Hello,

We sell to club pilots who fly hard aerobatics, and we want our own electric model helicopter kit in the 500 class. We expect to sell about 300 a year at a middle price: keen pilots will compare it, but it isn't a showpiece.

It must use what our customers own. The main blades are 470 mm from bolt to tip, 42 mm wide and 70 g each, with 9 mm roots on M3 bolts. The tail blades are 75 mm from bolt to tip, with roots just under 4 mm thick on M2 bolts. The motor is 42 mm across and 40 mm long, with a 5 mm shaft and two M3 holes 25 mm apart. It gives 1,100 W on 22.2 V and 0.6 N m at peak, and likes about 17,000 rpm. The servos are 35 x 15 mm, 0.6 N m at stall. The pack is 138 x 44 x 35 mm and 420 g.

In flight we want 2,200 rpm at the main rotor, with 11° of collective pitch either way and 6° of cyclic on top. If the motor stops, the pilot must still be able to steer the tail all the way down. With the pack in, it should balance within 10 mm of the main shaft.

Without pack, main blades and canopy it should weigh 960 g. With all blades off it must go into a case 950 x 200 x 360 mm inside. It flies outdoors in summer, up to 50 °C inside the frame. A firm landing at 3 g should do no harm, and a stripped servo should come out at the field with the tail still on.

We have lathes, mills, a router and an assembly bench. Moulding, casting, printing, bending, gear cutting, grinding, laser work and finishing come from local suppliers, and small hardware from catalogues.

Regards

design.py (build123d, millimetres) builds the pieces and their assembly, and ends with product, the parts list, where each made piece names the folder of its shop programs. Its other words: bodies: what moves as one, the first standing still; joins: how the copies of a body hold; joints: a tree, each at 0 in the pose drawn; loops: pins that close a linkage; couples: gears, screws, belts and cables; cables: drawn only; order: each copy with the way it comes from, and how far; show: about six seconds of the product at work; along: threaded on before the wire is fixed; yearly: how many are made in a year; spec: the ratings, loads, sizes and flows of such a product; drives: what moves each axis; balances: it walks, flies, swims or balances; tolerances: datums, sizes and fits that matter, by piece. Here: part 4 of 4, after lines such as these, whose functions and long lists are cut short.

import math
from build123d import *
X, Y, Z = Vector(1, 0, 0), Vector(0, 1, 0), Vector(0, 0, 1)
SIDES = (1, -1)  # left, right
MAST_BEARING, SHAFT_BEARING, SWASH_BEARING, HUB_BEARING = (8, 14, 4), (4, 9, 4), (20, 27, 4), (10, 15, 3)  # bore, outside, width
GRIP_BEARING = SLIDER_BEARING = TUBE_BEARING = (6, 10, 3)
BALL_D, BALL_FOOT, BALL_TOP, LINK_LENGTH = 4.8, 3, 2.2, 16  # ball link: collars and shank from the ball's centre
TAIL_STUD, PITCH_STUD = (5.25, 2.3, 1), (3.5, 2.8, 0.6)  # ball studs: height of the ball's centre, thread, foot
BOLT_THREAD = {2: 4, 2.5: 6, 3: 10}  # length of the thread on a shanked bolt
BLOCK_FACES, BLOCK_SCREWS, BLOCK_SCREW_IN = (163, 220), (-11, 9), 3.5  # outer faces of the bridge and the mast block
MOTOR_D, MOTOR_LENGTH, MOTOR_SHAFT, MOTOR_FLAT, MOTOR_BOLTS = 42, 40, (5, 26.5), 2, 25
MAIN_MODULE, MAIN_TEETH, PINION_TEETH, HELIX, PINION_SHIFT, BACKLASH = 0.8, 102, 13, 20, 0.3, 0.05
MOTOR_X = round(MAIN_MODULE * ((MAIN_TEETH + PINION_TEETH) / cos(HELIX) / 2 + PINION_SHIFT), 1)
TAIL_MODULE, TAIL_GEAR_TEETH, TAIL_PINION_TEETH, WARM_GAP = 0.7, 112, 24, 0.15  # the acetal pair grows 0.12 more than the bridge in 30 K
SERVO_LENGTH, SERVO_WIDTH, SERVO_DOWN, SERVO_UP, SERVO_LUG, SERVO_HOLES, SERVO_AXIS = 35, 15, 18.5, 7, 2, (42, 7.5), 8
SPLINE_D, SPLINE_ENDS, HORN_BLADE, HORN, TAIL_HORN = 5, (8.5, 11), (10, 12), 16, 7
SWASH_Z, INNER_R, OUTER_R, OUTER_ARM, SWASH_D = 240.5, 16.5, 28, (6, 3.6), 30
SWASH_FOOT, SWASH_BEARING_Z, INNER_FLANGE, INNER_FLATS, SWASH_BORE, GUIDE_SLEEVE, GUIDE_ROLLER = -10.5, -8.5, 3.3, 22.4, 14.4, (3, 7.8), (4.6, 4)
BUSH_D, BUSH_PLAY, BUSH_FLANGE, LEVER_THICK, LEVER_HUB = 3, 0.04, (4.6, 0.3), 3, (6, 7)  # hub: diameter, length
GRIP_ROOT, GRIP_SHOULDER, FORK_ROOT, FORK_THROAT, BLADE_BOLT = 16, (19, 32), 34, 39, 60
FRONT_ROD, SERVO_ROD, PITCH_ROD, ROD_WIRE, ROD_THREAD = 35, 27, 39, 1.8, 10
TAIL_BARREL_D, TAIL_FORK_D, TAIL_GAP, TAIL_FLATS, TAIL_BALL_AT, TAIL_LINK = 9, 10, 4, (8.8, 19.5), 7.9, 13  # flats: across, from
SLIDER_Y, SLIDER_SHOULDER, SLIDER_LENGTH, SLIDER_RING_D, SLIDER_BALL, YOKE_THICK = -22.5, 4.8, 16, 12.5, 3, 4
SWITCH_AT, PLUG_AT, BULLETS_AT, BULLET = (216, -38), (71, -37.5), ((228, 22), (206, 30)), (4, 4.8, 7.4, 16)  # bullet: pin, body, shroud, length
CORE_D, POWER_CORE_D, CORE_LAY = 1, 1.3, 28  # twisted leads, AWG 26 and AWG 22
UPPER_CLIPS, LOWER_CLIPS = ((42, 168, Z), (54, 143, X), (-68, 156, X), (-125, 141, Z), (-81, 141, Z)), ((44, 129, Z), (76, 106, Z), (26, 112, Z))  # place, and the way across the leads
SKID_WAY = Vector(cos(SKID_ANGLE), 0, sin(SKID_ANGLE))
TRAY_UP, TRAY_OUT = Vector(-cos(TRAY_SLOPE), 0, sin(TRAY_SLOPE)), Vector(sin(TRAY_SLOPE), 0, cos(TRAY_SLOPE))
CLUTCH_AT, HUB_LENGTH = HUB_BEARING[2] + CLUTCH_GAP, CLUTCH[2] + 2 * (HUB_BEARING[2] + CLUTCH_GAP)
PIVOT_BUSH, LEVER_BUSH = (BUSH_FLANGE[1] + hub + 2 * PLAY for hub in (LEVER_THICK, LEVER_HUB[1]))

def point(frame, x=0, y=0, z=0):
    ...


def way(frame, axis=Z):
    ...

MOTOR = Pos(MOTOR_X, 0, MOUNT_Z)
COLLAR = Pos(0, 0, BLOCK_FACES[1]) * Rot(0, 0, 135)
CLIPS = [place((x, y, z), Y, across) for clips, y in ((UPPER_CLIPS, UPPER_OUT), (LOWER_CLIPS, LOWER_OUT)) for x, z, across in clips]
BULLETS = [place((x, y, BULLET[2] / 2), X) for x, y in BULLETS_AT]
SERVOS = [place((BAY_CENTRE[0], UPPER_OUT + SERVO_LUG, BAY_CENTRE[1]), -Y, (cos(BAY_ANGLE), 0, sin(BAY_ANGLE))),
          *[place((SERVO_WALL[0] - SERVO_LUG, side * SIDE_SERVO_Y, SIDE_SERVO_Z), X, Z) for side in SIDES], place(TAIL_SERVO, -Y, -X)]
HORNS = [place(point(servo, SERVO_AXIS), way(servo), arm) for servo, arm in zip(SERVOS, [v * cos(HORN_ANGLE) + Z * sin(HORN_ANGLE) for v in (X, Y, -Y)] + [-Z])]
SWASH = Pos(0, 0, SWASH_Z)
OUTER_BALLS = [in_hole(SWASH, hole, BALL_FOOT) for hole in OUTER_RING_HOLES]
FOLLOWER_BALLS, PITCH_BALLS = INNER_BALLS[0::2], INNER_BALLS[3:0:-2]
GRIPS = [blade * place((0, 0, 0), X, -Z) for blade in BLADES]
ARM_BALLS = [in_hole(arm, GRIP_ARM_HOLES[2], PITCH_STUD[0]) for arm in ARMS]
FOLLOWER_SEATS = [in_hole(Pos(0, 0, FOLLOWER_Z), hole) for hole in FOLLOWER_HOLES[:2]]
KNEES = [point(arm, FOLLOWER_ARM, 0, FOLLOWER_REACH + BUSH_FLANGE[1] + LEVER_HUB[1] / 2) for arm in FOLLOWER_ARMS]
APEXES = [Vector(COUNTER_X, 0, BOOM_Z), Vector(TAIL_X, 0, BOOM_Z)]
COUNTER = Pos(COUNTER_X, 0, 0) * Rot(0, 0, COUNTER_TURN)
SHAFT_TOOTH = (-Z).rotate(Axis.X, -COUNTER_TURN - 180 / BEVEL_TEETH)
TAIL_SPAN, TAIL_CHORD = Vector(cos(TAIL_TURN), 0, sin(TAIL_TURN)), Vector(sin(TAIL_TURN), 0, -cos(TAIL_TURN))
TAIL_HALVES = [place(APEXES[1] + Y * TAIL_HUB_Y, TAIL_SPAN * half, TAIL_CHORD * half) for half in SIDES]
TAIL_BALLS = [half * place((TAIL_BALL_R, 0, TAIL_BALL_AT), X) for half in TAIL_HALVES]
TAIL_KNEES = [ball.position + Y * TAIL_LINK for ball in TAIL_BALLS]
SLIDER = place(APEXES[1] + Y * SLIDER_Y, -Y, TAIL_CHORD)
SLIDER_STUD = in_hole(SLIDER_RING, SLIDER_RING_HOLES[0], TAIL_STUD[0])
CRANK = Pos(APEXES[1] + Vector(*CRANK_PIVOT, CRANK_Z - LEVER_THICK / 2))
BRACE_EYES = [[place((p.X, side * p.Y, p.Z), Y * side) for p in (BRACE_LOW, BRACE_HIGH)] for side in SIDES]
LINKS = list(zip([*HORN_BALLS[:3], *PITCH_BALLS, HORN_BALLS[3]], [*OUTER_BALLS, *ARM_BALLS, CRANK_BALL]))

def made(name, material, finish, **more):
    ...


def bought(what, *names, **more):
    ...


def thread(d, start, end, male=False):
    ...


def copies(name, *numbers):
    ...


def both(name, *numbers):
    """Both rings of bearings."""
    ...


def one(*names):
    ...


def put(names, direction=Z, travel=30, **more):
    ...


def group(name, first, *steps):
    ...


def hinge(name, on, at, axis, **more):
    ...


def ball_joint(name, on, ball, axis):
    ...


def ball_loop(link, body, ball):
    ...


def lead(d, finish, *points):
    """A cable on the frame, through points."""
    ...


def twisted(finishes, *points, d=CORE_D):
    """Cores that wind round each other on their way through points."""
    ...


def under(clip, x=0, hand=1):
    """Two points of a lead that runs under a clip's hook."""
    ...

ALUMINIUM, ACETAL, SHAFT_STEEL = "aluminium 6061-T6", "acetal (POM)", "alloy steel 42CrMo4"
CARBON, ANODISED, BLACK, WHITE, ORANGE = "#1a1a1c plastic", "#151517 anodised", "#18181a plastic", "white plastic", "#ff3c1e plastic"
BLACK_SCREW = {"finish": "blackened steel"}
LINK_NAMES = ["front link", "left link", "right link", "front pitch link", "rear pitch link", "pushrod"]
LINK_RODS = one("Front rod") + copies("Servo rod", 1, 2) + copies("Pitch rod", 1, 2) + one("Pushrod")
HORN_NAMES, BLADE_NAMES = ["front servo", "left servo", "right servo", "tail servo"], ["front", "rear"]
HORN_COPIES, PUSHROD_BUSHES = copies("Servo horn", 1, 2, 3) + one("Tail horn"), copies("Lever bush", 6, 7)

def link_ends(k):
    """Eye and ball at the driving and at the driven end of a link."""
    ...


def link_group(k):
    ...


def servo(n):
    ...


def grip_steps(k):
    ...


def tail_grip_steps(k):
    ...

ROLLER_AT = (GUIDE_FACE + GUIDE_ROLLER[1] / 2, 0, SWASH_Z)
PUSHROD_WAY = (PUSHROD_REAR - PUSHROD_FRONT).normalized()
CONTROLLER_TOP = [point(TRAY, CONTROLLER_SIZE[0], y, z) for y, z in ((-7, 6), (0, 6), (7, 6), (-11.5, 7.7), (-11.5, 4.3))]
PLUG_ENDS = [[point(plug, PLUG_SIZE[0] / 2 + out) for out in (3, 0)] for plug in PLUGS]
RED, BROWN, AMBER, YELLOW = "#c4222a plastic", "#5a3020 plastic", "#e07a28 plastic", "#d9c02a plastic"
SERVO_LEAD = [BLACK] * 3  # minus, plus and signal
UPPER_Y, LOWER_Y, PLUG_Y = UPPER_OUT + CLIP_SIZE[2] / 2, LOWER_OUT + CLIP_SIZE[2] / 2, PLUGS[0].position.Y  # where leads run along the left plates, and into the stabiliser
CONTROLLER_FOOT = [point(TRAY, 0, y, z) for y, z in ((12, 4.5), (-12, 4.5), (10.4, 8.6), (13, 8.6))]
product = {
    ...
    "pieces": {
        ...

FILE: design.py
        **made("Boom", ALUMINIUM, ANODISED), **made("Drive tube", ALUMINIUM, "aluminium"), **made("Boom plug", ACETAL, BLACK), **made("Tail spacer", ALUMINIUM, "aluminium"),
        **made("Tail grip", ALUMINIUM, ANODISED), **made("Slider sleeve", "brass C360", "brass"), **made("Slider ring", ALUMINIUM, ANODISED),
        **made("Slider yoke", ALUMINIUM, ANODISED), **made("Bellcrank", ALUMINIUM, ANODISED), **made("Brace end", ALUMINIUM, ANODISED), **made("Foam pad", "foam", "black rubber"),
        **bought("ISO4762 M2x5", "Horn screw", "Arm screw", "Tail grip screw", **BLACK_SCREW), **bought("ISO4762 M2x6", "Servo screw", "Carrier screw", **BLACK_SCREW),
        **bought("ISO4762 M2x8", "Gear screw", "Ball screw", "Pivot screw", "Saddle screw", **BLACK_SCREW),
        **bought("ISO4762 M2x10", "Horn ball screw", "Head clamp screw", "Fin screw", **BLACK_SCREW), **bought("ISO4762 M2x12", "Lever screw", **BLACK_SCREW),
        **bought("ISO4762 M2x16", "Guide screw", **BLACK_SCREW),
        **bought("ISO4762 M2x22", "Case bolt", **BLACK_SCREW), **bought("ROD M2x20", "Pushrod stud"), **bought("ISO4762 M2.5x4", "Nose screw", **BLACK_SCREW),
        # The bolts through the mast and through the blade roots bear on their plain shanks
        **{name: {"bought": f"shanked socket cap screw M{d} x {length}, thread {BOLT_THREAD[d]} long, 12.9", "material": "steel", **BLACK_SCREW,
                  "threads": [thread(d, (0, 0, -length), (0, 0, BOLT_THREAD[d] - length), True)]}
           for name, d, length in (("Head bolt", 2.5, 18), ("Cross bolt", 2.5, 22), ("Blade bolt", 3, 25), ("Tail blade bolt", 2, 12))},
        **bought("ISO4762 M2.5x8", "Frame screw", "Upper brace screw", **BLACK_SCREW), **bought("ISO4762 M2.5x22", "Lower brace screw", **BLACK_SCREW),
        **bought("ISO4762 M2.5x14", "Spacer screw", **BLACK_SCREW), **bought("ISO4762 M2.5x40", "Boom bolt", **BLACK_SCREW),
        **bought("ISO4762 M3x8", "Motor screw", "Spindle screw", **BLACK_SCREW),
        **bought("ISO4026 M2.5x3", "Pinion set screw", "Hub set screw", **BLACK_SCREW), **bought("ISO4026 M2.5x5", "Skid set screw", **BLACK_SCREW),
        **bought("ISO4026 M3x3", "Mast set screw", **BLACK_SCREW), **bought("ISO4026 M2.5x12", "Canopy stud", **BLACK_SCREW), **bought("ISO4026 M3x8", "Button stud", **BLACK_SCREW),
        **bought("TAPPING 2.2x6.5", "Plate screw", finish="zinc steel"), **bought("TAPPING 2.2x9.5", "Strut screw", finish="zinc steel"),
        **bought("TAPPING 2.2x9.5", "Ring screw", "Tail servo screw", "Fin clamp screw", "Case screw", **BLACK_SCREW),
        **bought("ISO4032 M2", "Servo nut", "Horn ball nut"), **bought("ISO10511 M2", "Case nut", "Tail blade nut"),
        **bought("ISO10511 M2.5", "Boom nut", "Head nut", "Brace nut"), **bought("ISO10511 M3", "Blade nut"),
        **bought("INSERT M2.5x3", "Nose insert"), **bought("INSERT M2.5x5", "Brace insert"), **bought("INSERT M2x4", "Crank insert", "Fin insert"), **bought("ISO2338 2x8", "Drive pin"),
        **bought("ORING 6x2", "Damper"),  # NBR, 90 Shore A: a pair gives 0.4 mm under the 205 N of peak torque, in a room of 0.75
        **bought("large washer ISO 7093 M3, 3.2 x 9 x 0.8, 300 HV", "Spindle washer", material="steel", finish="steel"),
        **bought("slotted spring pin ISO 8752 1.5 x 8, heavy duty, 1.58 kN", "Gear pin", material="spring steel", finish="blackened steel", flexible=True),
        **bought("aluminium round spacer M3 x 5, plain, outside 6", "Spacer", material="aluminium", finish="aluminium", grams=0.3),
        **bought("shim ring 8 x 10 x 0.5, steel", "Thrust shim", material="steel", finish="steel", grams=0.1),
        **bought("BEARING 684", "Shaft bearing inner", "Shaft bearing outer"),
        **bought("ball bearing MR148ZZ, 8 x 14 x 4", "Mast bearing inner", "Mast bearing outer", material="steel", finish="steel"),
        **bought("ball bearing 6700, 10 x 15 x 3", "Hub bearing inner", "Hub bearing outer", material="steel", finish="steel"),
        **bought("ball bearing 6704ZZ, 20 x 27 x 4", "Swash bearing inner", "Swash bearing outer", material="steel", finish="steel"),
        **bought("ball bearing MR106ZZ, 6 x 10 x 3", *[f"{name} bearing {part}" for name in ("Grip", "Tube", "Slider") for part in ("inner", "outer")], material="steel", finish="steel"),
        **bought("ball bearing MR63ZZ, 3 x 6 x 2.5", "Tail bearing inner", "Tail bearing outer", material="steel", finish="steel"),
        # Of a thrust bearing, "inner" is the race nearer the hub, which turns with the grip
        **bought("thrust ball bearing F6-12M, 6 x 12 x 4.5, static 2.2 kN", "Thrust bearing inner", "Thrust bearing outer", material="steel", finish="steel", grams=1.1),
        **bought("thrust ball bearing F3-6M, 3 x 6 x 2.8", "Tail thrust bearing inner", "Tail thrust bearing outer", material="steel", finish="steel", grams=0.15),
        **bought("shim ring 5 x 6 x 0.2, steel", "Tail shim", material="steel", finish="steel"),
        **bought("self-lubricating plastic spherical bearing KGLM-08, 8 x 16 x 8, bore E10", "Centre ball", "Centre race", material="PA6", finish=BLACK),
        **bought("drawn cup roller clutch HF1012, 10 x 14 x 12, 5.3 N m", "One-way bearing", material="steel", finish="steel", grams=4),
        **{name: {"bought": f"ball link with self-locking nylon thread M2 and {ball}", "material": "PA6", "finish": BLACK, "grams": 0.25,
                  "threads": [thread(2, (LINK_LENGTH, 0, 0), (LINK_LENGTH - ROD_THREAD + 0.5, 0, 0))]} for name, ball in (("Ball link", "bored ball 4.8"), ("Pitch link", "short ball stud 4.8"))},
        **bought("ball link with self-locking nylon thread M2 and bored ball 4.8", "Link ball", material="steel", finish="steel", grams=0.35),
        **bought("radius link 17 x 7 with bored ball 4.8", "Follower link", material="PA6", finish=BLACK, grams=0.25),
        **bought("radius link 17 x 7 with bored ball 4.8", "Follower ball", material="steel", finish="steel", grams=0.35),
        **bought("radius link 13 with ball stud 4.8, M2", "Tail link", material="PA6", finish=BLACK, grams=0.17),
        **{name: {"bought": what, "material": "steel", "finish": "steel", "grams": 0.6, "threads": [thread(2, (0, 0, -height), (0, 0, -height - length), True)]}
           for name, what, (height, length, _) in (("Tail ball", "radius link 13 with ball stud 4.8, M2", TAIL_STUD), ("Slider ball", "ball stud 4.8, M2", TAIL_STUD),
                                                   ("Pitch ball", "ball link with self-locking nylon thread M2 and short ball stud 4.8", PITCH_STUD))},
        **bought("digital mini servo 35 x 15 with potentiometer, 6 V 1.5 A, 0.6 N m, 0.08 s", "Servo case", material="PA6", finish=BLACK, grams=25),
        **bought("digital mini servo 35 x 15 with potentiometer, 6 V 1.5 A, 0.6 N m, 0.08 s", "Servo output", material="brass", finish="brass", grams=1.3,
                 threads=[thread(2, (0, 0, SPLINE_ENDS[1]), (0, 0, SPLINE_ENDS[1] - 5.5))]),
        **bought("servo horn 16, 25-tooth spline", "Servo horn", material="PA6", finish=BLACK, grams=0.3),
        **bought("servo horn 7, 25-tooth spline", "Tail horn", material="PA6", finish=BLACK, grams=0.2),
        **bought("brushless inrunner motor Neu 1706, 22.2 V 1100 W, 0.6 N m", "Motor stator", material="aluminium", finish=ANODISED, grams=135,
                 threads=[thread(3, (0, a * MOTOR_BOLTS / 2, 0), (0, a * MOTOR_BOLTS / 2, -6)) for a in SIDES]),
        **bought("brushless inrunner motor Neu 1706, 22.2 V 1100 W, 0.6 N m", "Motor rotor", material="steel", finish="steel", grams=50),
        **bought("brushless speed controller 26 V 80 A with governor, and 6 V 7 A supply (18 A peak) on two leads", "Speed controller", material="aluminium", finish="#62666c plastic", grams=62),
        **bought("flybarless controller board with three-axis gyro and 10 A servo rail, cased, 6 V", "Stabiliser", material="ABS", finish=BLACK, grams=15),
        **bought("radio receiver 2.4 GHz with serial bus and two aerials, 6 V", "Receiver", material="ABS", finish=BLACK, grams=7),
        **bought("slide switch with face plate, 6 V 1 A", "Switch", material="steel", finish="blackened steel", grams=2),
        **bought("self-adhesive cable clip 8 x 6, nylon", "Cable clip", material="PA6", finish=BLACK, grams=0.1),
        **bought("servo plug, 3 gilt pins of 3.5 A, keyed", "Servo plug", material="PA6", finish=BLACK, grams=0.5),
        **bought("shrouded bullet plug 4 mm, male, 80 A", "Battery plug", material="brass", finish="brass"),
        **bought("shrouded bullet plug 4 mm, male, 80 A", "Plug shroud", material="PA6", finish=RED),
        **bought("shrouded bullet socket 4 mm, female, 80 A", "Battery socket", material="brass", finish="brass"),
        **bought("shrouded bullet socket 4 mm, female, 80 A", "Socket shroud", material="PA6", finish=BLACK),
    },
    "bodies": {
        "frame": one("Upper plate"),
        "main rotor": one("Mast", "Clutch sleeve", "Tail drive gear", "Gear carrier", "Cross bolt", "Mast collar", "Follower base", "Head hub", "Head button", "Button stud", "Head bolt",
                          "Head nut", "Spindle", "Main gear", "Clutch hub", "One-way bearing")
        + copies("Gear screw", *range(1, 7)) + both("Hub bearing", 1, 2) + copies("Mast set screw", 1, 2, 3) + copies("Mast bearing inner", 1, 2, 3)
        + [copy for name in ("Carrier screw", "Damper", "Grip bearing inner") for copy in copies(name, 1, 2, 3, 4)]
        + [copy for name in ("Lever bush", "Lever screw", "Head clamp screw", "Damper spacer", "Thrust bearing outer", "Spindle washer", "Spindle screw") for copy in copies(name, 1, 2)],
        "motor": one("Motor rotor", "Motor pinion", "Pinion set screw"),
        "countershaft": one("Countershaft", "Tail pinion", "Bevel gear") + copies("Gear pin", 1, 5) + copies("Shaft bearing inner", 1, 2),
        "drive shaft": one("Drive tube") + [copy for name in ("Drive coupling", "Drive stub", "Drive pin", "Tube bearing inner") for copy in copies(name, 1, 2)]
        + copies("Bevel gear", 2, 3) + copies("Gear pin", 2, 3) + copies("Shaft bearing inner", 3, 4),
        "tail rotor": one("Tail shaft", "Tail spacer", "Tail hub", "Hub set screw") + ["Bevel gear-4", "Gear pin-4"] + copies("Shaft bearing inner", 5, 6)
        + copies("Tail bearing inner", 1, 2, 3, 4) + copies("Tail thrust bearing outer", 1, 2) + copies("Tail grip screw", 1, 2),
        **{name: [f"Servo output-{k + 1}", HORN_COPIES[k], f"Horn screw-{k + 1}", f"Horn ball screw-{k + 1}", f"Horn ball nut-{k + 1}", f"Link ball-{(1, 3, 5, 7)[k]}"]
           for k, name in enumerate(HORN_NAMES)},
        **{name: [LINK_RODS[k], *[eye for eye, ball in link_ends(k)], *(copies("Pushrod stud", 1, 2) + PUSHROD_BUSHES) * (name == "pushrod")] for k, name in enumerate(LINK_NAMES)},
        "collective": one("Centre ball"),
        "swashplate": one("Swash inner ring", "Centre race", "Swash bearing inner") + copies("Follower ball", 1, 2) + copies("Link ball", 9, 10) + copies("Ball screw", 3, 4, 5, 6),
        "outer ring": one("Swash outer ring", "Swash bearing outer", "Guide sleeve", "Guide screw") + copies("Link ball", 2, 4, 6) + copies("Ball screw", 1, 2),
        **{f"{name} follower arm": [f"Follower arm-{k + 1}", f"Lever bush-{k + 4}", f"Lever screw-{k + 4}"] for k, name in enumerate(BLADE_NAMES)},
        **{f"{name} follower link": [f"Follower link-{k + 1}"] for k, name in enumerate(BLADE_NAMES)},
        **{f"{name} grip": [f"{piece}-{k + 1}" for piece in ("Blade grip", "Grip arm", "Thrust shim", "Thrust bearing inner", "Blade bolt", "Blade nut", "Pitch ball")]
           + [f"{piece}-{2 * k + n}" for piece in ("Grip bearing outer", "Arm screw", "Blade spacer") for n in (1, 2)] for k, name in enumerate(BLADE_NAMES)},
        "guide roller": one("Guide roller"),
        "bellcrank": one("Bellcrank") + ["Link ball-8", "Ball screw-7"],
        "tail slider": one("Slider sleeve", "Slider yoke", "Slider bearing inner") + copies("Pivot bush", 1, 2) + copies("Pivot screw", 1, 2),
        "slider ring": one("Slider ring", "Slider bearing outer", "Slider ball"),
        **{f"tail link {n}": [f"Tail link-{n}"] for n in (1, 2)},
        **{f"tail grip {n}": [f"Tail {piece}-{n}" for piece in ("grip", "ball", "shim", "thrust bearing inner", "blade bolt", "blade nut")] + copies("Tail bearing outer", 2 * n - 1, 2 * n)
           for n in (1, 2)},
    },
    # "glue" is retaining compound on bearing seats, yoke and pinion, epoxy on tubes, couplings, studs and their bushes, pack rests and blade spacers, and their own adhesive on pads and clips.
    # Every screw in a metal thread without a lock nut has removable thread locker, and the link rods lock in the nylon of their links; neither is listed
    "joins": [
        *[[f"Mast bearing outer-{n}", seat, "glue"] for n, seat in enumerate(one("Bearing bridge", "Mast block", "Motor mount"), 1)],
        *[join for n in (1, 2) for join in ([f"Hub bearing outer-{n}", "Clutch hub-1", "glue"], [f"Tube bearing outer-{n}", f"Bearing holder-{n}", "press"],
                                            [f"Tube bearing inner-{n}", "Drive tube-1", "glue"], [f"Drive coupling-{n}", "Drive tube-1", "glue"],
                                            [f"Drive pin-{n}", f"Drive stub-{n}", "press"], [f"Shaft bearing outer-{n + 2}", f"Boom plug-{n}", "press"])],
        *[[f"Shaft bearing outer-{n}", seat, "glue"] for n, seat in zip((1, 2, 5, 6), one("Countershaft block", "Bearing bridge", "Tail case right", "Tail case left"))],
        *[[f"Grip bearing outer-{n}", f"Blade grip-{(n + 1) // 2}", "glue"] for n in (1, 2, 3, 4)],
        *[[f"Tail bearing outer-{n}", f"Tail grip-{(n + 1) // 2}", "glue"] for n in (1, 2, 3, 4)],
        *[[f"Gear pin-{n}", shaft, "press"] for n, shaft in enumerate(["Countershaft-1", "Drive stub-1", "Drive stub-2", "Tail shaft-1", "Countershaft-1"], 1)],
        *[[f"{name}-{n}", "Boom-1", "press"] for name in ("Boom plug", "Bearing holder") for n in (1, 2)],
        *[[f"{name}-{n}", f"Skid-{2 - n % 2}", "press"] for name in ("Skid ring", "Skid cap") for n in (1, 2, 3, 4)],
        *[[f"Subframe rod-{n}", f"Strut-{m}", "glue"] for n in (1, 2) for m in (1, 2)],
        *[[f"Brace end-{n}", f"Brace-{(n + 1) // 2}", "glue"] for n in (1, 2, 3, 4)],
        *[[f"Blade spacer-{n}", f"Blade grip-{(n + 1) // 2}", "glue"] for n in (1, 2, 3, 4)],
        *[[f"Foam pad-{n}", other, "glue"] for n, pair in enumerate((("Nose tray", "Speed controller"), ("Lower plate", "Stabiliser"), ("Upper plate", "Receiver")), 1) for other in one(*pair)],
        *[[f"Servo plug-{n}", "Stabiliser-1" if n < 8 else "Receiver-1", "press"] for n in range(1, 9)],
        *[[f"{name}-{n}", seat, "press"] for name, seat in (("Nose insert", "Nose tray-1"), ("Fin insert", "Fin clamp-1"), ("Brace insert", "Fin clamp-1")) for n in (1, 2)],
        [*one("Crank insert", "Tail case right"), "press"],
        *[[clamp, "Boom-1", "clamp"] for clamp in copies("Boom clamp", 1, 2) + copies("Servo ring", 1, 2) + one("Fin clamp", "Tail case left", "Tail case right")],
        *[[clamp, f"Subframe rod-{n}", "clamp"] for clamp in one("Saddle", "Saddle bar") for n in (1, 2)],
        [*one("One-way bearing", "Clutch hub"), "press"], [*one("Centre race", "Swash inner ring"), "press"],
        *[[other, copy, "glue"] for n, copy in enumerate(PUSHROD_BUSHES, 1) for other in (f"Pushrod stud-{n}", "Pushrod-1")],
        *[[f"Pack rest-{n}", f"Lower plate-{n}", "glue"] for n in (1, 2)],
        *[[f"Cable clip-{n + 1}", "Upper plate-1" if n < len(UPPER_CLIPS) else "Lower plate-1", "glue"] for n in range(len(CLIPS))],
        *[[*one(a, b), "glue"] for a, b in (("Swash bearing outer", "Swash outer ring"), ("Swash bearing inner", "Swash inner ring"),
                                            ("Slider bearing outer", "Slider ring"), ("Slider yoke", "Slider sleeve"), ("Motor pinion", "Motor rotor"))],
    ],
    "joints": [
        hinge("main rotor", "frame", (0, 0, sum(BLOCK_FACES) / 2), -Z),
        hinge("motor", "frame", MOTOR.position, Z),
        hinge("countershaft", "frame", APEXES[0], Z),
        hinge("drive shaft", "frame", (APEXES[0] + APEXES[1]) / 2, -X),
        hinge("tail rotor", "frame", APEXES[1], -Y),
        *[hinge(name, "frame", point(horn, z=SPLINE_ENDS[0]), axis, range=span)
          for name, horn, axis, span in zip(HORN_NAMES, HORNS, (-Y, X, -X, Y), [(-12, 44)] * 3 + [(-22.5, 32)])],
        *[ball_joint(name, on, a, (b.position - a.position).normalized())
          for name, on, (a, b) in zip(LINK_NAMES, HORN_NAMES[:3] + ["swashplate"] * 2 + HORN_NAMES[3:], LINKS)],
        {"name": "collective", "type": "slide", "on": "frame", "moves": "collective", "at": (0, 0, SWASH_Z), "axis": (0, 0, 1)},
        ball_joint("swashplate", "collective", SWASH, Z),
        hinge("outer ring", "swashplate", (0, 0, SWASH_Z + SWASH_BEARING_Z + SWASH_BEARING[2] / 2), Z),
        {"name": "guide roller", "type": "slide", "on": "outer ring", "moves": "guide roller", "at": ROLLER_AT, "axis": (1, 0, 0)},
        *[joint for k, name in enumerate(BLADE_NAMES) for joint in (
            hinge(f"{name} follower arm", "main rotor", point(FOLLOWER_SEATS[k], z=LEVER_BUSH / 2), Y),
            hinge(f"{name} follower link", f"{name} follower arm", KNEES[k], Y),
            hinge(f"{name} grip", "main rotor", point(GRIPS[k], z=sum(GRIP_SHOULDER) / 2), -way(GRIPS[k])))],
        hinge("bellcrank", "frame", point(CRANK, z=LEVER_HUB[1] / 2), Z),
        {"name": "tail slider", "type": "slide", "on": "tail rotor", "moves": "tail slider", "at": tuple(SLIDER.position), "axis": (0, -1, 0)},
        hinge("slider ring", "tail slider", point(SLIDER, z=SLIDER_SHOULDER + SLIDER_BEARING[2] / 2), Y),
        *[joint for k, half in enumerate(TAIL_HALVES) for joint in (
            hinge(f"tail link {k + 1}", "tail slider", TAIL_KNEES[k], way(half)), hinge(f"tail grip {k + 1}", "tail rotor", point(half, z=TAIL_BALL_AT), -way(half)))],
    ],
    "loops": [
        *[ball_loop(name, body, b) for name, body, (a, b) in zip(LINK_NAMES, ["outer ring"] * 3 + ["front grip", "rear grip", "bellcrank"], LINKS)],
        *[ball_loop(f"{name} follower link", "swashplate", ball) for name, ball in zip(BLADE_NAMES, FOLLOWER_BALLS)],
        *[ball_loop(f"tail link {k + 1}", f"tail grip {k + 1}", ball) for k, ball in enumerate(TAIL_BALLS)],
        {"between": ["frame", "guide roller"], "type": "slot", "at": ROLLER_AT, "axis": (1, 0, 0), "along": (0, 0, 1)},
        {"between": ["bellcrank", "slider ring"], "type": "slot", "at": tuple(SLIDER_STUD.position), "axis": (1, 0, 0), "along": (0, 0, 1)},
    ],
    "couples": [
        {"follows": "motor", "drive": "main rotor", "ratio": MAIN_TEETH / PINION_TEETH, "between": one("Motor pinion", "Main gear")},
        {"follows": "countershaft", "drive": "main rotor", "ratio": TAIL_GEAR_TEETH / TAIL_PINION_TEETH, "between": one("Tail pinion", "Tail drive gear")},
        {"follows": "drive shaft", "drive": "countershaft", "ratio": 1, "between": copies("Bevel gear", 2, 1)},
        {"follows": "tail rotor", "drive": "drive shaft", "ratio": 1, "between": copies("Bevel gear", 4, 3)},
    ],
    "drives": [
        {"joint": "main rotor", "by": one("Motor stator", "Motor rotor"), "rated": 2.5, "peak": 4.5, "speed": 13200},
        *[{"joint": name, "by": servo(k + 1), "rated": 0.2, "peak": 0.6, "speed": 750} for k, name in enumerate(HORN_NAMES)],
    ],
    # Supply rails and their loads
    # 22.2 V, 50 A peak: 6-cell pack (not fitted) > shrouded plug (plus) and socket (minus) > red and black leads > speed controller, 80 A > three yellow leads > motor.
    # There is no fuse, since a blown one would drop the model: the controller limits the current, and cuts the motor when it is too hot or the pack is low.
    # 6 V, 7 A lasting: the controller's supply > throttle lead and second supply lead, AWG 22, 3.1 A each at most > stabiliser's rail > one lead to each of the four servos,
    # 0.5 A at rated torque and 1.5 A at stall, and the bus lead to the receiver; 6.2 A with all four stalled. The stabiliser passes the throttle signal on.
    # The switch on its twisted lead arms the controller; throttle hold and failsafe stop the motor. The other twisted lead reads out the controller's log.
    # Motor speed is sensed from the phases; each servo has its own potentiometer. There is no brake.
    "cables": [
        *[lead(3.4, YELLOW, top, top + TRAY_UP * 7, (103, top.Y, 125.5), (89, top.Y, 115), (78, top.Y, 99),
               (MOTOR_X + math.sqrt(MOTOR_D ** 2 / 4 - top.Y ** 2), top.Y, 90)) for top in CONTROLLER_TOP[:3]],
        lead(4, RED, CONTROLLER_FOOT[0], (152, -12, 35.5), (174, -6, 23), (202, 10, 11), point(BULLETS[0], z=-7), BULLETS[0].position),
        lead(4, BLACK, CONTROLLER_FOOT[1], (153, 12, 35.5), (178, 19, 16.5), point(BULLETS[1], z=-7), BULLETS[1].position),
        *twisted([RED, BROWN], CONTROLLER_FOOT[2], (147, -15, 46), (160, -20, 26.5), (174, -28, 13), (193, -36, 10), *[(SWITCH_AT[0] - x, SWITCH_AT[1], 9.5) for x in (9, 5)]),
        *twisted([RED, BROWN, AMBER], CONTROLLER_FOOT[3], (148, -16, 51), (160, -19, 42), (173.5, -26, 33), (186, -34, 20.5), (191, -41, 10), (181, -48, 2.5), (160, -50, 1.6),
                 (132, -41, 1.6), (109, -36, 1.6), *PLUG_ENDS[8]),
        *[core for cores, top, up, ends in zip((SERVO_LEAD, SERVO_LEAD[:2]), CONTROLLER_TOP[3:], (1.6, -1.6), PLUG_ENDS[5:7]) for core in twisted(
            cores, top, top + TRAY_UP * 6, (109.5 + up, 19, 115 + up), (103.5, LOWER_Y, 113.5 + up), (90, LOWER_Y, 104.5 + up), *under(CLIPS[6], up, -1), (52, LOWER_Y, 108 + up),
            *under(CLIPS[7], up, -1), (18, PLUG_Y - 1.5, 118 + up), *ends, d=POWER_CORE_D)],
        *twisted(SERVO_LEAD, *PLUG_ENDS[7][::-1], (-66, LOWER_Y, 115), (-52, PLUG_Y - 0.5, 117.5), *PLUG_ENDS[3]),
        *twisted(SERVO_LEAD, point(SERVOS[0], -SERVO_LENGTH / 2, 0, -16), point(SERVOS[0], -SERVO_LENGTH / 2 - 4, 0, -16), (28, 31, 165), (32, 22, 167), *under(CLIPS[0]),
                 (50.5, UPPER_Y, 165), (54, UPPER_Y, 156), *under(CLIPS[1]), (54.5, 23, 137), (53, LOWER_Y, 132.5), *under(CLIPS[5], hand=-1), (34, LOWER_Y + 2.5, 128.5),
                 (22, PLUG_Y, 126.5), *PLUG_ENDS[4]),
        *twisted(SERVO_LEAD, point(SERVOS[3], -SERVO_LENGTH / 2, 0, -16), point(SERVOS[3], -SERVO_LENGTH / 2 - 6, 0, -16), (-150, 30, 139), (-137, UPPER_Y + 1.5, 141),
                 *under(CLIPS[3]), (-103, UPPER_Y, 141), *under(CLIPS[4]), (-71, 22, 134), (-58, PLUG_Y - 2, 123), *PLUG_ENDS[2]),
        *[core for case, side, ends in zip(SERVOS[1:3], SIDES, PLUG_ENDS[:2]) for x in [CLIPS[2].position.X + 1.5 * side] for core in twisted(
            SERVO_LEAD, point(case, -15, 0, -SERVO_DOWN), point(case, -15, 0, -SERVO_DOWN - 4), (x + 12, 2.5 + 6.5 * side, 174), (x + 4, 10, 172), (x, 16.5, 172.2), (x, UPPER_Y, 167),
            *under(CLIPS[2], 1.5 * side), (x + 2, UPPER_Y + 2, 142), (x + 10, PLUG_Y - 3, ends[0].Z + 4), *ends)],
    ],
    "order": [
        {"put": one("Upper plate")},
        group("bridge", one("Bearing bridge"), put(both("Mast bearing", 1), -Z, 8), put(both("Shaft bearing", 2), -Z, 8)), put(["@bridge"], -Y, 40),
        group("top block", one("Mast block"), put(both("Mast bearing", 2), Z, 8)), put(["@top block"], -Y, 40),
        put(copies("Frame screw", 1, 2, 3, 4, 5) + one("Canopy stud"), Y, 12), put(one("Canopy post"), Y, 12),
        put(servo(2), -X, 60), put(servo(3), -X, 60), put(copies("Servo screw", *range(5, 13)), -X, 30),
        *[{"put": [f"Servo horn-{n}"], "path": [(3.2, 0, 0), (0, side * 35, 0)]} for n, side in zip((2, 3), SIDES)], put(copies("Horn screw", 2, 3), X, 35),
        put(servo(1), Y, 20), put(copies("Servo screw", 1, 2, 3, 4), Y, 25), put(copies("Servo nut", 1, 2, 3, 4), -Y, 35),
        put(one("Servo horn"), -Y, 30), put(one("Horn screw"), -Y, 30),
        link_group(0), put(["@front link"], -Y, 30), put(one("Horn ball screw"), -Y, 25), put(one("Horn ball nut"), Y, 3),
        put(one("Swash guide"), Z, 45), put(one("Rear post"), -Y, 50), put(copies("Plate screw", *range(1, 6)), Y, 12),
        put(["Upper plate-2"], -Y, 20), put(copies("Frame screw", *range(7, 12)) + copies("Plate screw", *range(6, 11)) + ["Canopy stud-2"], -Y, 12), put(["Canopy post-2"], -Y, 12),
        group("countershaft unit", one("Countershaft"), put(one("Bevel gear"), -Z, 20), put(one("Tail pinion"), Z, 20), put(copies("Gear pin", 1, 5), way(COUNTER, X), 18),
              group("foot", one("Countershaft block"), put(both("Shaft bearing", 1), Z, 12)), put(["@foot"], -Z, 14)),
        put(["@countershaft unit"], -Z, 70), put(["Frame screw-6"], Y, 12), put(["Frame screw-12"], -Y, 12),
        group("gear stack", one("Clutch hub"), put(one("One-way bearing"), Z, 18), put(both("Hub bearing", 1), -Z, 6), put(both("Hub bearing", 2), Z, 6),
              put(one("Main gear"), -Z, 20), put(copies("Gear screw", *range(1, 7)), -Z, 18), put(one("Clutch sleeve"), -Z, 35),
              group("tail gear", one("Gear carrier"), put(one("Tail drive gear"), -Z, 15), put(copies("Carrier screw", 1, 2, 3, 4), -Z, 15)), put(["@tail gear"], Z, 20)),
        {"put": ["@gear stack"], "path": [(1.5, 0, 0), (0, -90, 0)]},
        group("motor unit", one("Motor mount"), put(both("Mast bearing", 3), Z, 8), put(one("Motor stator", "Motor rotor"), -Z, 35), put(copies("Motor screw", 1, 2), Z, 15),
              put(one("Motor pinion"), Z, 25), put(one("Pinion set screw"), -X, 8)),
        put(["@motor unit"], X, 95), put(one("Mast"), Z, 140), put(one("Cross bolt"), -Y, 60),
        put(one("Mast collar"), Z, 85), put(one("Mast set screw"), way(COLLAR, X), 12), put(["Mast set screw-2"], way(COLLAR, Y), 12),
        group("left nose", one("Lower plate"), put(one("Pack rest"), -Y, 10)),
        put(copies("Spacer", 1, 2, 3), Y, 10), put(["@left nose"], Y, 30), put(copies("Spacer screw", 1, 2, 3), Y, 16),
        put(one("Front block"), -Y, 50),
        group("right nose", ["Lower plate-2"], put(["Pack rest-2"], Y, 10)),
        put(copies("Spacer", 4, 5, 6), -Y, 10), put(["@right nose"], -Y, 30), put(copies("Spacer screw", 4, 5, 6), -Y, 16),
        group("landing gear", one("Strut"), put(copies("Subframe rod", 1, 2), X, 20), put(["Strut-2"], X, 80),
              *[step for n in (1, 2) for step in (group(f"skid {n}", [f"Skid-{n}"], put([f"Skid ring-{n + 2}"], -X, 220), put([f"Skid cap-{n + 2}"], SKID_WAY, 10)), put([f"@skid {n}"], X, 210))],
              put(copies("Skid ring", 1, 2), -X, 40), put(copies("Skid cap", 1, 2), -X, 10), put(copies("Skid set screw", 1, 2, 3, 4), Z, 10),
              put(one("Saddle"), Z, 15), put(one("Saddle bar"), -Z, 15), put(copies("Saddle screw", 1, 2), -Z, 12),
              put(one("Nose tray"), X, 35), put(copies("Nose insert", 1, 2), Z, 10), put(copies("Nose screw", 1, 2), Z, 10)),
        put(["@landing gear"], -Z, 45), put(copies("Strut screw", 1, 2, 3), Y, 14), put(copies("Strut screw", 4, 5, 6), -Y, 14),
        group("swash unit", one("Swash outer ring"), put(both("Swash bearing", 1), Z, 16),
              group("inner ring", one("Swash inner ring"), put(one("Centre ball", "Centre race"), -Z, 16),
                    *[step for n, out in ((1, X), (2, -X)) for step in (put([f"Follower link-{n}", f"Follower ball-{n}"], out, 10), put([f"Ball screw-{n + 2}"], out, 12))]),
              put(["@inner ring"], Z, 16)),
        put(["@swash unit"], Z, 75), put(one("Guide sleeve"), X, 12), put(one("Guide roller"), X, 12), put(one("Guide screw"), X, 20),
        *[step for k, side in ((1, 1), (2, -1)) for step in (
            link_group(k), put(["@" + LINK_NAMES[k]], Vector(0.05, side).normalized(), 30), put([f"Horn ball screw-{k + 1}"], -X, 14), put([f"Horn ball nut-{k + 1}"], X, 3),
            put([f"Ball screw-{k}"], way(OUTER_BALLS[k]), 12))],
        put(one("Follower base"), Z, 45), put(["Mast set screw-3"], Y, 10),
        *[step for n, out in ((1, Y), (2, -Y)) for step in (
            put(copies("Lever bush", n, n + 3), out, 12), put([f"Follower arm-{n}"], out, 20), put([f"Lever screw-{n}"], out, 15), put([f"Lever screw-{n + 3}"], -out, 18))],
        group("head", one("Head hub"), put(one("Spindle"), X, 55), put(one("Button stud"), Z, 6), put(one("Head button"), Z, 10), *grip_steps(0), *grip_steps(1)),
        put(["@head"], Z, 25), put(one("Head bolt"), -Y, 22), put(one("Head nut"), Y, 10), put(["Head clamp screw-1"], Y, 14), put(["Head clamp screw-2"], -Y, 14),
        *[step for k, out in ((0, -Y), (1, Y)) for step in (
            link_group(3 + k), put(["@" + LINK_NAMES[3 + k]], way(ARM_BALLS[k]), 20), put([f"Ball screw-{5 + k}"], out, 12))],
        group("tail", one("Boom"),
              group("clamp", one("Fin clamp"), put(copies("Fin insert", 1, 2), Z, 8), put(one("Brace insert"), Y, 8), put(["Brace insert-2"], -Y, 8)), put(["@clamp"], -X, 140),
              put(["Servo ring-2"], X, 155), put(one("Servo ring"), X, 115), put(one("Fin clamp screw"), Y, 12), put(copies("Ring screw", 1, 2), Z, 12),
              group("shaft", one("Drive tube"),
                    *[step for n, out in ((1, X), (2, -X)) for step in (
                        put(both("Tube bearing", n), out, 195), put([f"Bearing holder-{n}"], out, 200), put([f"Drive coupling-{n}"], out, 15))]),
              put(["@shaft"], X, 590),

              *[step for n, out in ((1, X), (2, -X)) for step in (
                  group(f"end {n}", [f"Boom plug-{n}"], put(both("Shaft bearing", n + 2), out, 8),
                        group(f"stub {n}", [f"Drive stub-{n}"], put([f"Drive pin-{n}"], SHAFT_TOOTH, 10)), put([f"@stub {n}"], -out, 20),
                        put([f"Bevel gear-{n + 1}"], out, 10), put([f"Gear pin-{n + 1}"], SHAFT_TOOTH, 16)), put([f"@end {n}"], out, 20))],
              group("left case", one("Tail case left"), put(both("Shaft bearing", 6), -Y, 22)), put(["@left case"], Y, 20),
              group("tail shaft unit", one("Tail shaft"), put(["Bevel gear-4"], Y, 35), put(["Gear pin-4"], TAIL_CHORD, 14), put(one("Tail spacer"), Y, 28)), put(["@tail shaft unit"], -Y, 35),
              group("right case", one("Tail case right"), put(both("Shaft bearing", 5), Y, 22), put(one("Crank insert"), -Z, 8)), put(["@right case"], -Y, 60),
              put(one("Case screw"), -Y, 14), put(one("Vertical fin"), Y, 12), put(copies("Case bolt", 1, 2, 3), -Y, 30), put(copies("Case nut", 1, 2, 3), Y, 10),
              group("slider", one("Slider sleeve"), group("ring", one("Slider ring"), put(both("Slider bearing", 1), -Y, 6)), put(["@ring"], -Y, 18), put(one("Slider yoke"), -Y, 12),
                    put(one("Slider ball"), -Z, 8)),
              put(["@slider"], -Y, 35), put(["Lever bush-3"], -Z, 12), put(one("Bellcrank"), -Z, 14), put(["Lever screw-3"], -Z, 15),
              group("tail head", one("Tail hub"), *tail_grip_steps(0), *tail_grip_steps(1)), put(["@tail head"], -Y, 14), put(one("Hub set screw"), TAIL_CHORD, 8),
              *[step for n, half in enumerate(TAIL_HALVES, 1) for step in (
                  group(f"tail link {n}", [f"Tail link-{n}", f"Tail ball-{n}"], put([f"Pivot bush-{n}"], -way(half), 6)), put([f"@tail link {n}"], way(half, X), 10),
                  put([f"Pivot screw-{n}"], way(half), 10))],
              group("rod", one("Pushrod"), *[put([copy], PUSHROD_WAY * end, 12) for k, end in enumerate((-1, 1)) for copy in (PUSHROD_BUSHES[k], f"Pushrod stud-{k + 1}")]),
              put(["@rod"], PUSHROD_WAY, 330), put(link_ends(5)[0], -PUSHROD_WAY, 12), put(link_ends(5)[1], PUSHROD_WAY, 12), put(["Ball screw-7"], -Z, 12),
              group("tail servo unit", servo(4), group("horn", one("Tail horn"), put(["Horn ball screw-4"], Y, 12)), put(["@horn"], -Y, 8), put(["Horn screw-4"], -Y, 10)),
              put(["@tail servo unit"], Y, 25), put(copies("Tail servo screw", 1, 2, 3, 4), Y, 25), put(["Horn ball nut-4"], -Y, 3.5),
              put(one("Horizontal fin"), Z, 10), put(one("Fin cap"), Z, 10), put(copies("Fin screw", 1, 2), Z, 14), put(one("Boom clamp"), Y, 20), put(["Boom clamp-2"], -Y, 20)),
        put(["@tail"], -X, 90), put(copies("Boom bolt", 1, 2, 3, 4), -Y, 45), put(copies("Boom nut", 1, 2, 3, 4), Y, 10),
        *[step for n, side, (low, high) in zip((1, 2), SIDES, BRACE_EYES) for along in [(high.position - low.position).normalized()] for step in (
            group(f"brace {n}", [f"Brace-{n}"], put([f"Brace end-{2 * n - 1}"], -along, 14), put([f"Brace end-{2 * n}"], along, 14)), put([f"@brace {n}"], Y * side, 20),
            put([f"Lower brace screw-{n}", f"Upper brace screw-{n}"], Y * side, 24), put([f"Brace nut-{n}"], -Y * side, 7))],
        put(one("Foam pad"), TRAY_OUT, 30), put(one("Speed controller"), TRAY_OUT, 30), put(copies("Foam pad", 2, 3) + copies("Cable clip", *range(1, len(CLIPS) + 1)), Y, 10),
        put(one("Stabiliser", "Receiver"), Y, 15), put(copies("Servo plug", 1, 2, 3, 4), -X, 8), put(copies("Servo plug", 5, 6, 7, 8), X, 8),
        put(one("Switch", "Battery plug", "Plug shroud", "Battery socket", "Socket shroud") + ["Servo plug-9"], Z, 10),
    ],
    "tolerances": {"Clutch hub": {"features": [{"at": [0, 0, HUB_LENGTH / 2], "size": "H6"}]}},  # makes the R6 bore that the clutch asks for in light metal
    "balances": True,
    "show": [
        {"move": {"front servo": 16, "left servo": 16, "right servo": 16}, "seconds": 0.6},
        {"move": {"main rotor": 360, "front servo": 32, "left servo": 32, "right servo": 32, "tail servo": 32}, "seconds": 1.6, "steady": True},
        {"move": {"main rotor": 720, "front servo": -4, "left servo": 26, "right servo": 26, "tail servo": -22}, "seconds": 1.4, "steady": True},
        {"move": {"main rotor": 1080, "front servo": 16, "left servo": 34, "right servo": -2, "tail servo": 0}, "seconds": 1.4, "steady": True},
        {"move": {"main rotor": 1440, "front servo": 0, "left servo": 0, "right servo": 0, "tail servo": 0}, "seconds": 1.4, "steady": True},
    ],
    "spec": {"grams": 960, "volts": 22.2, "watts": 1100},
}
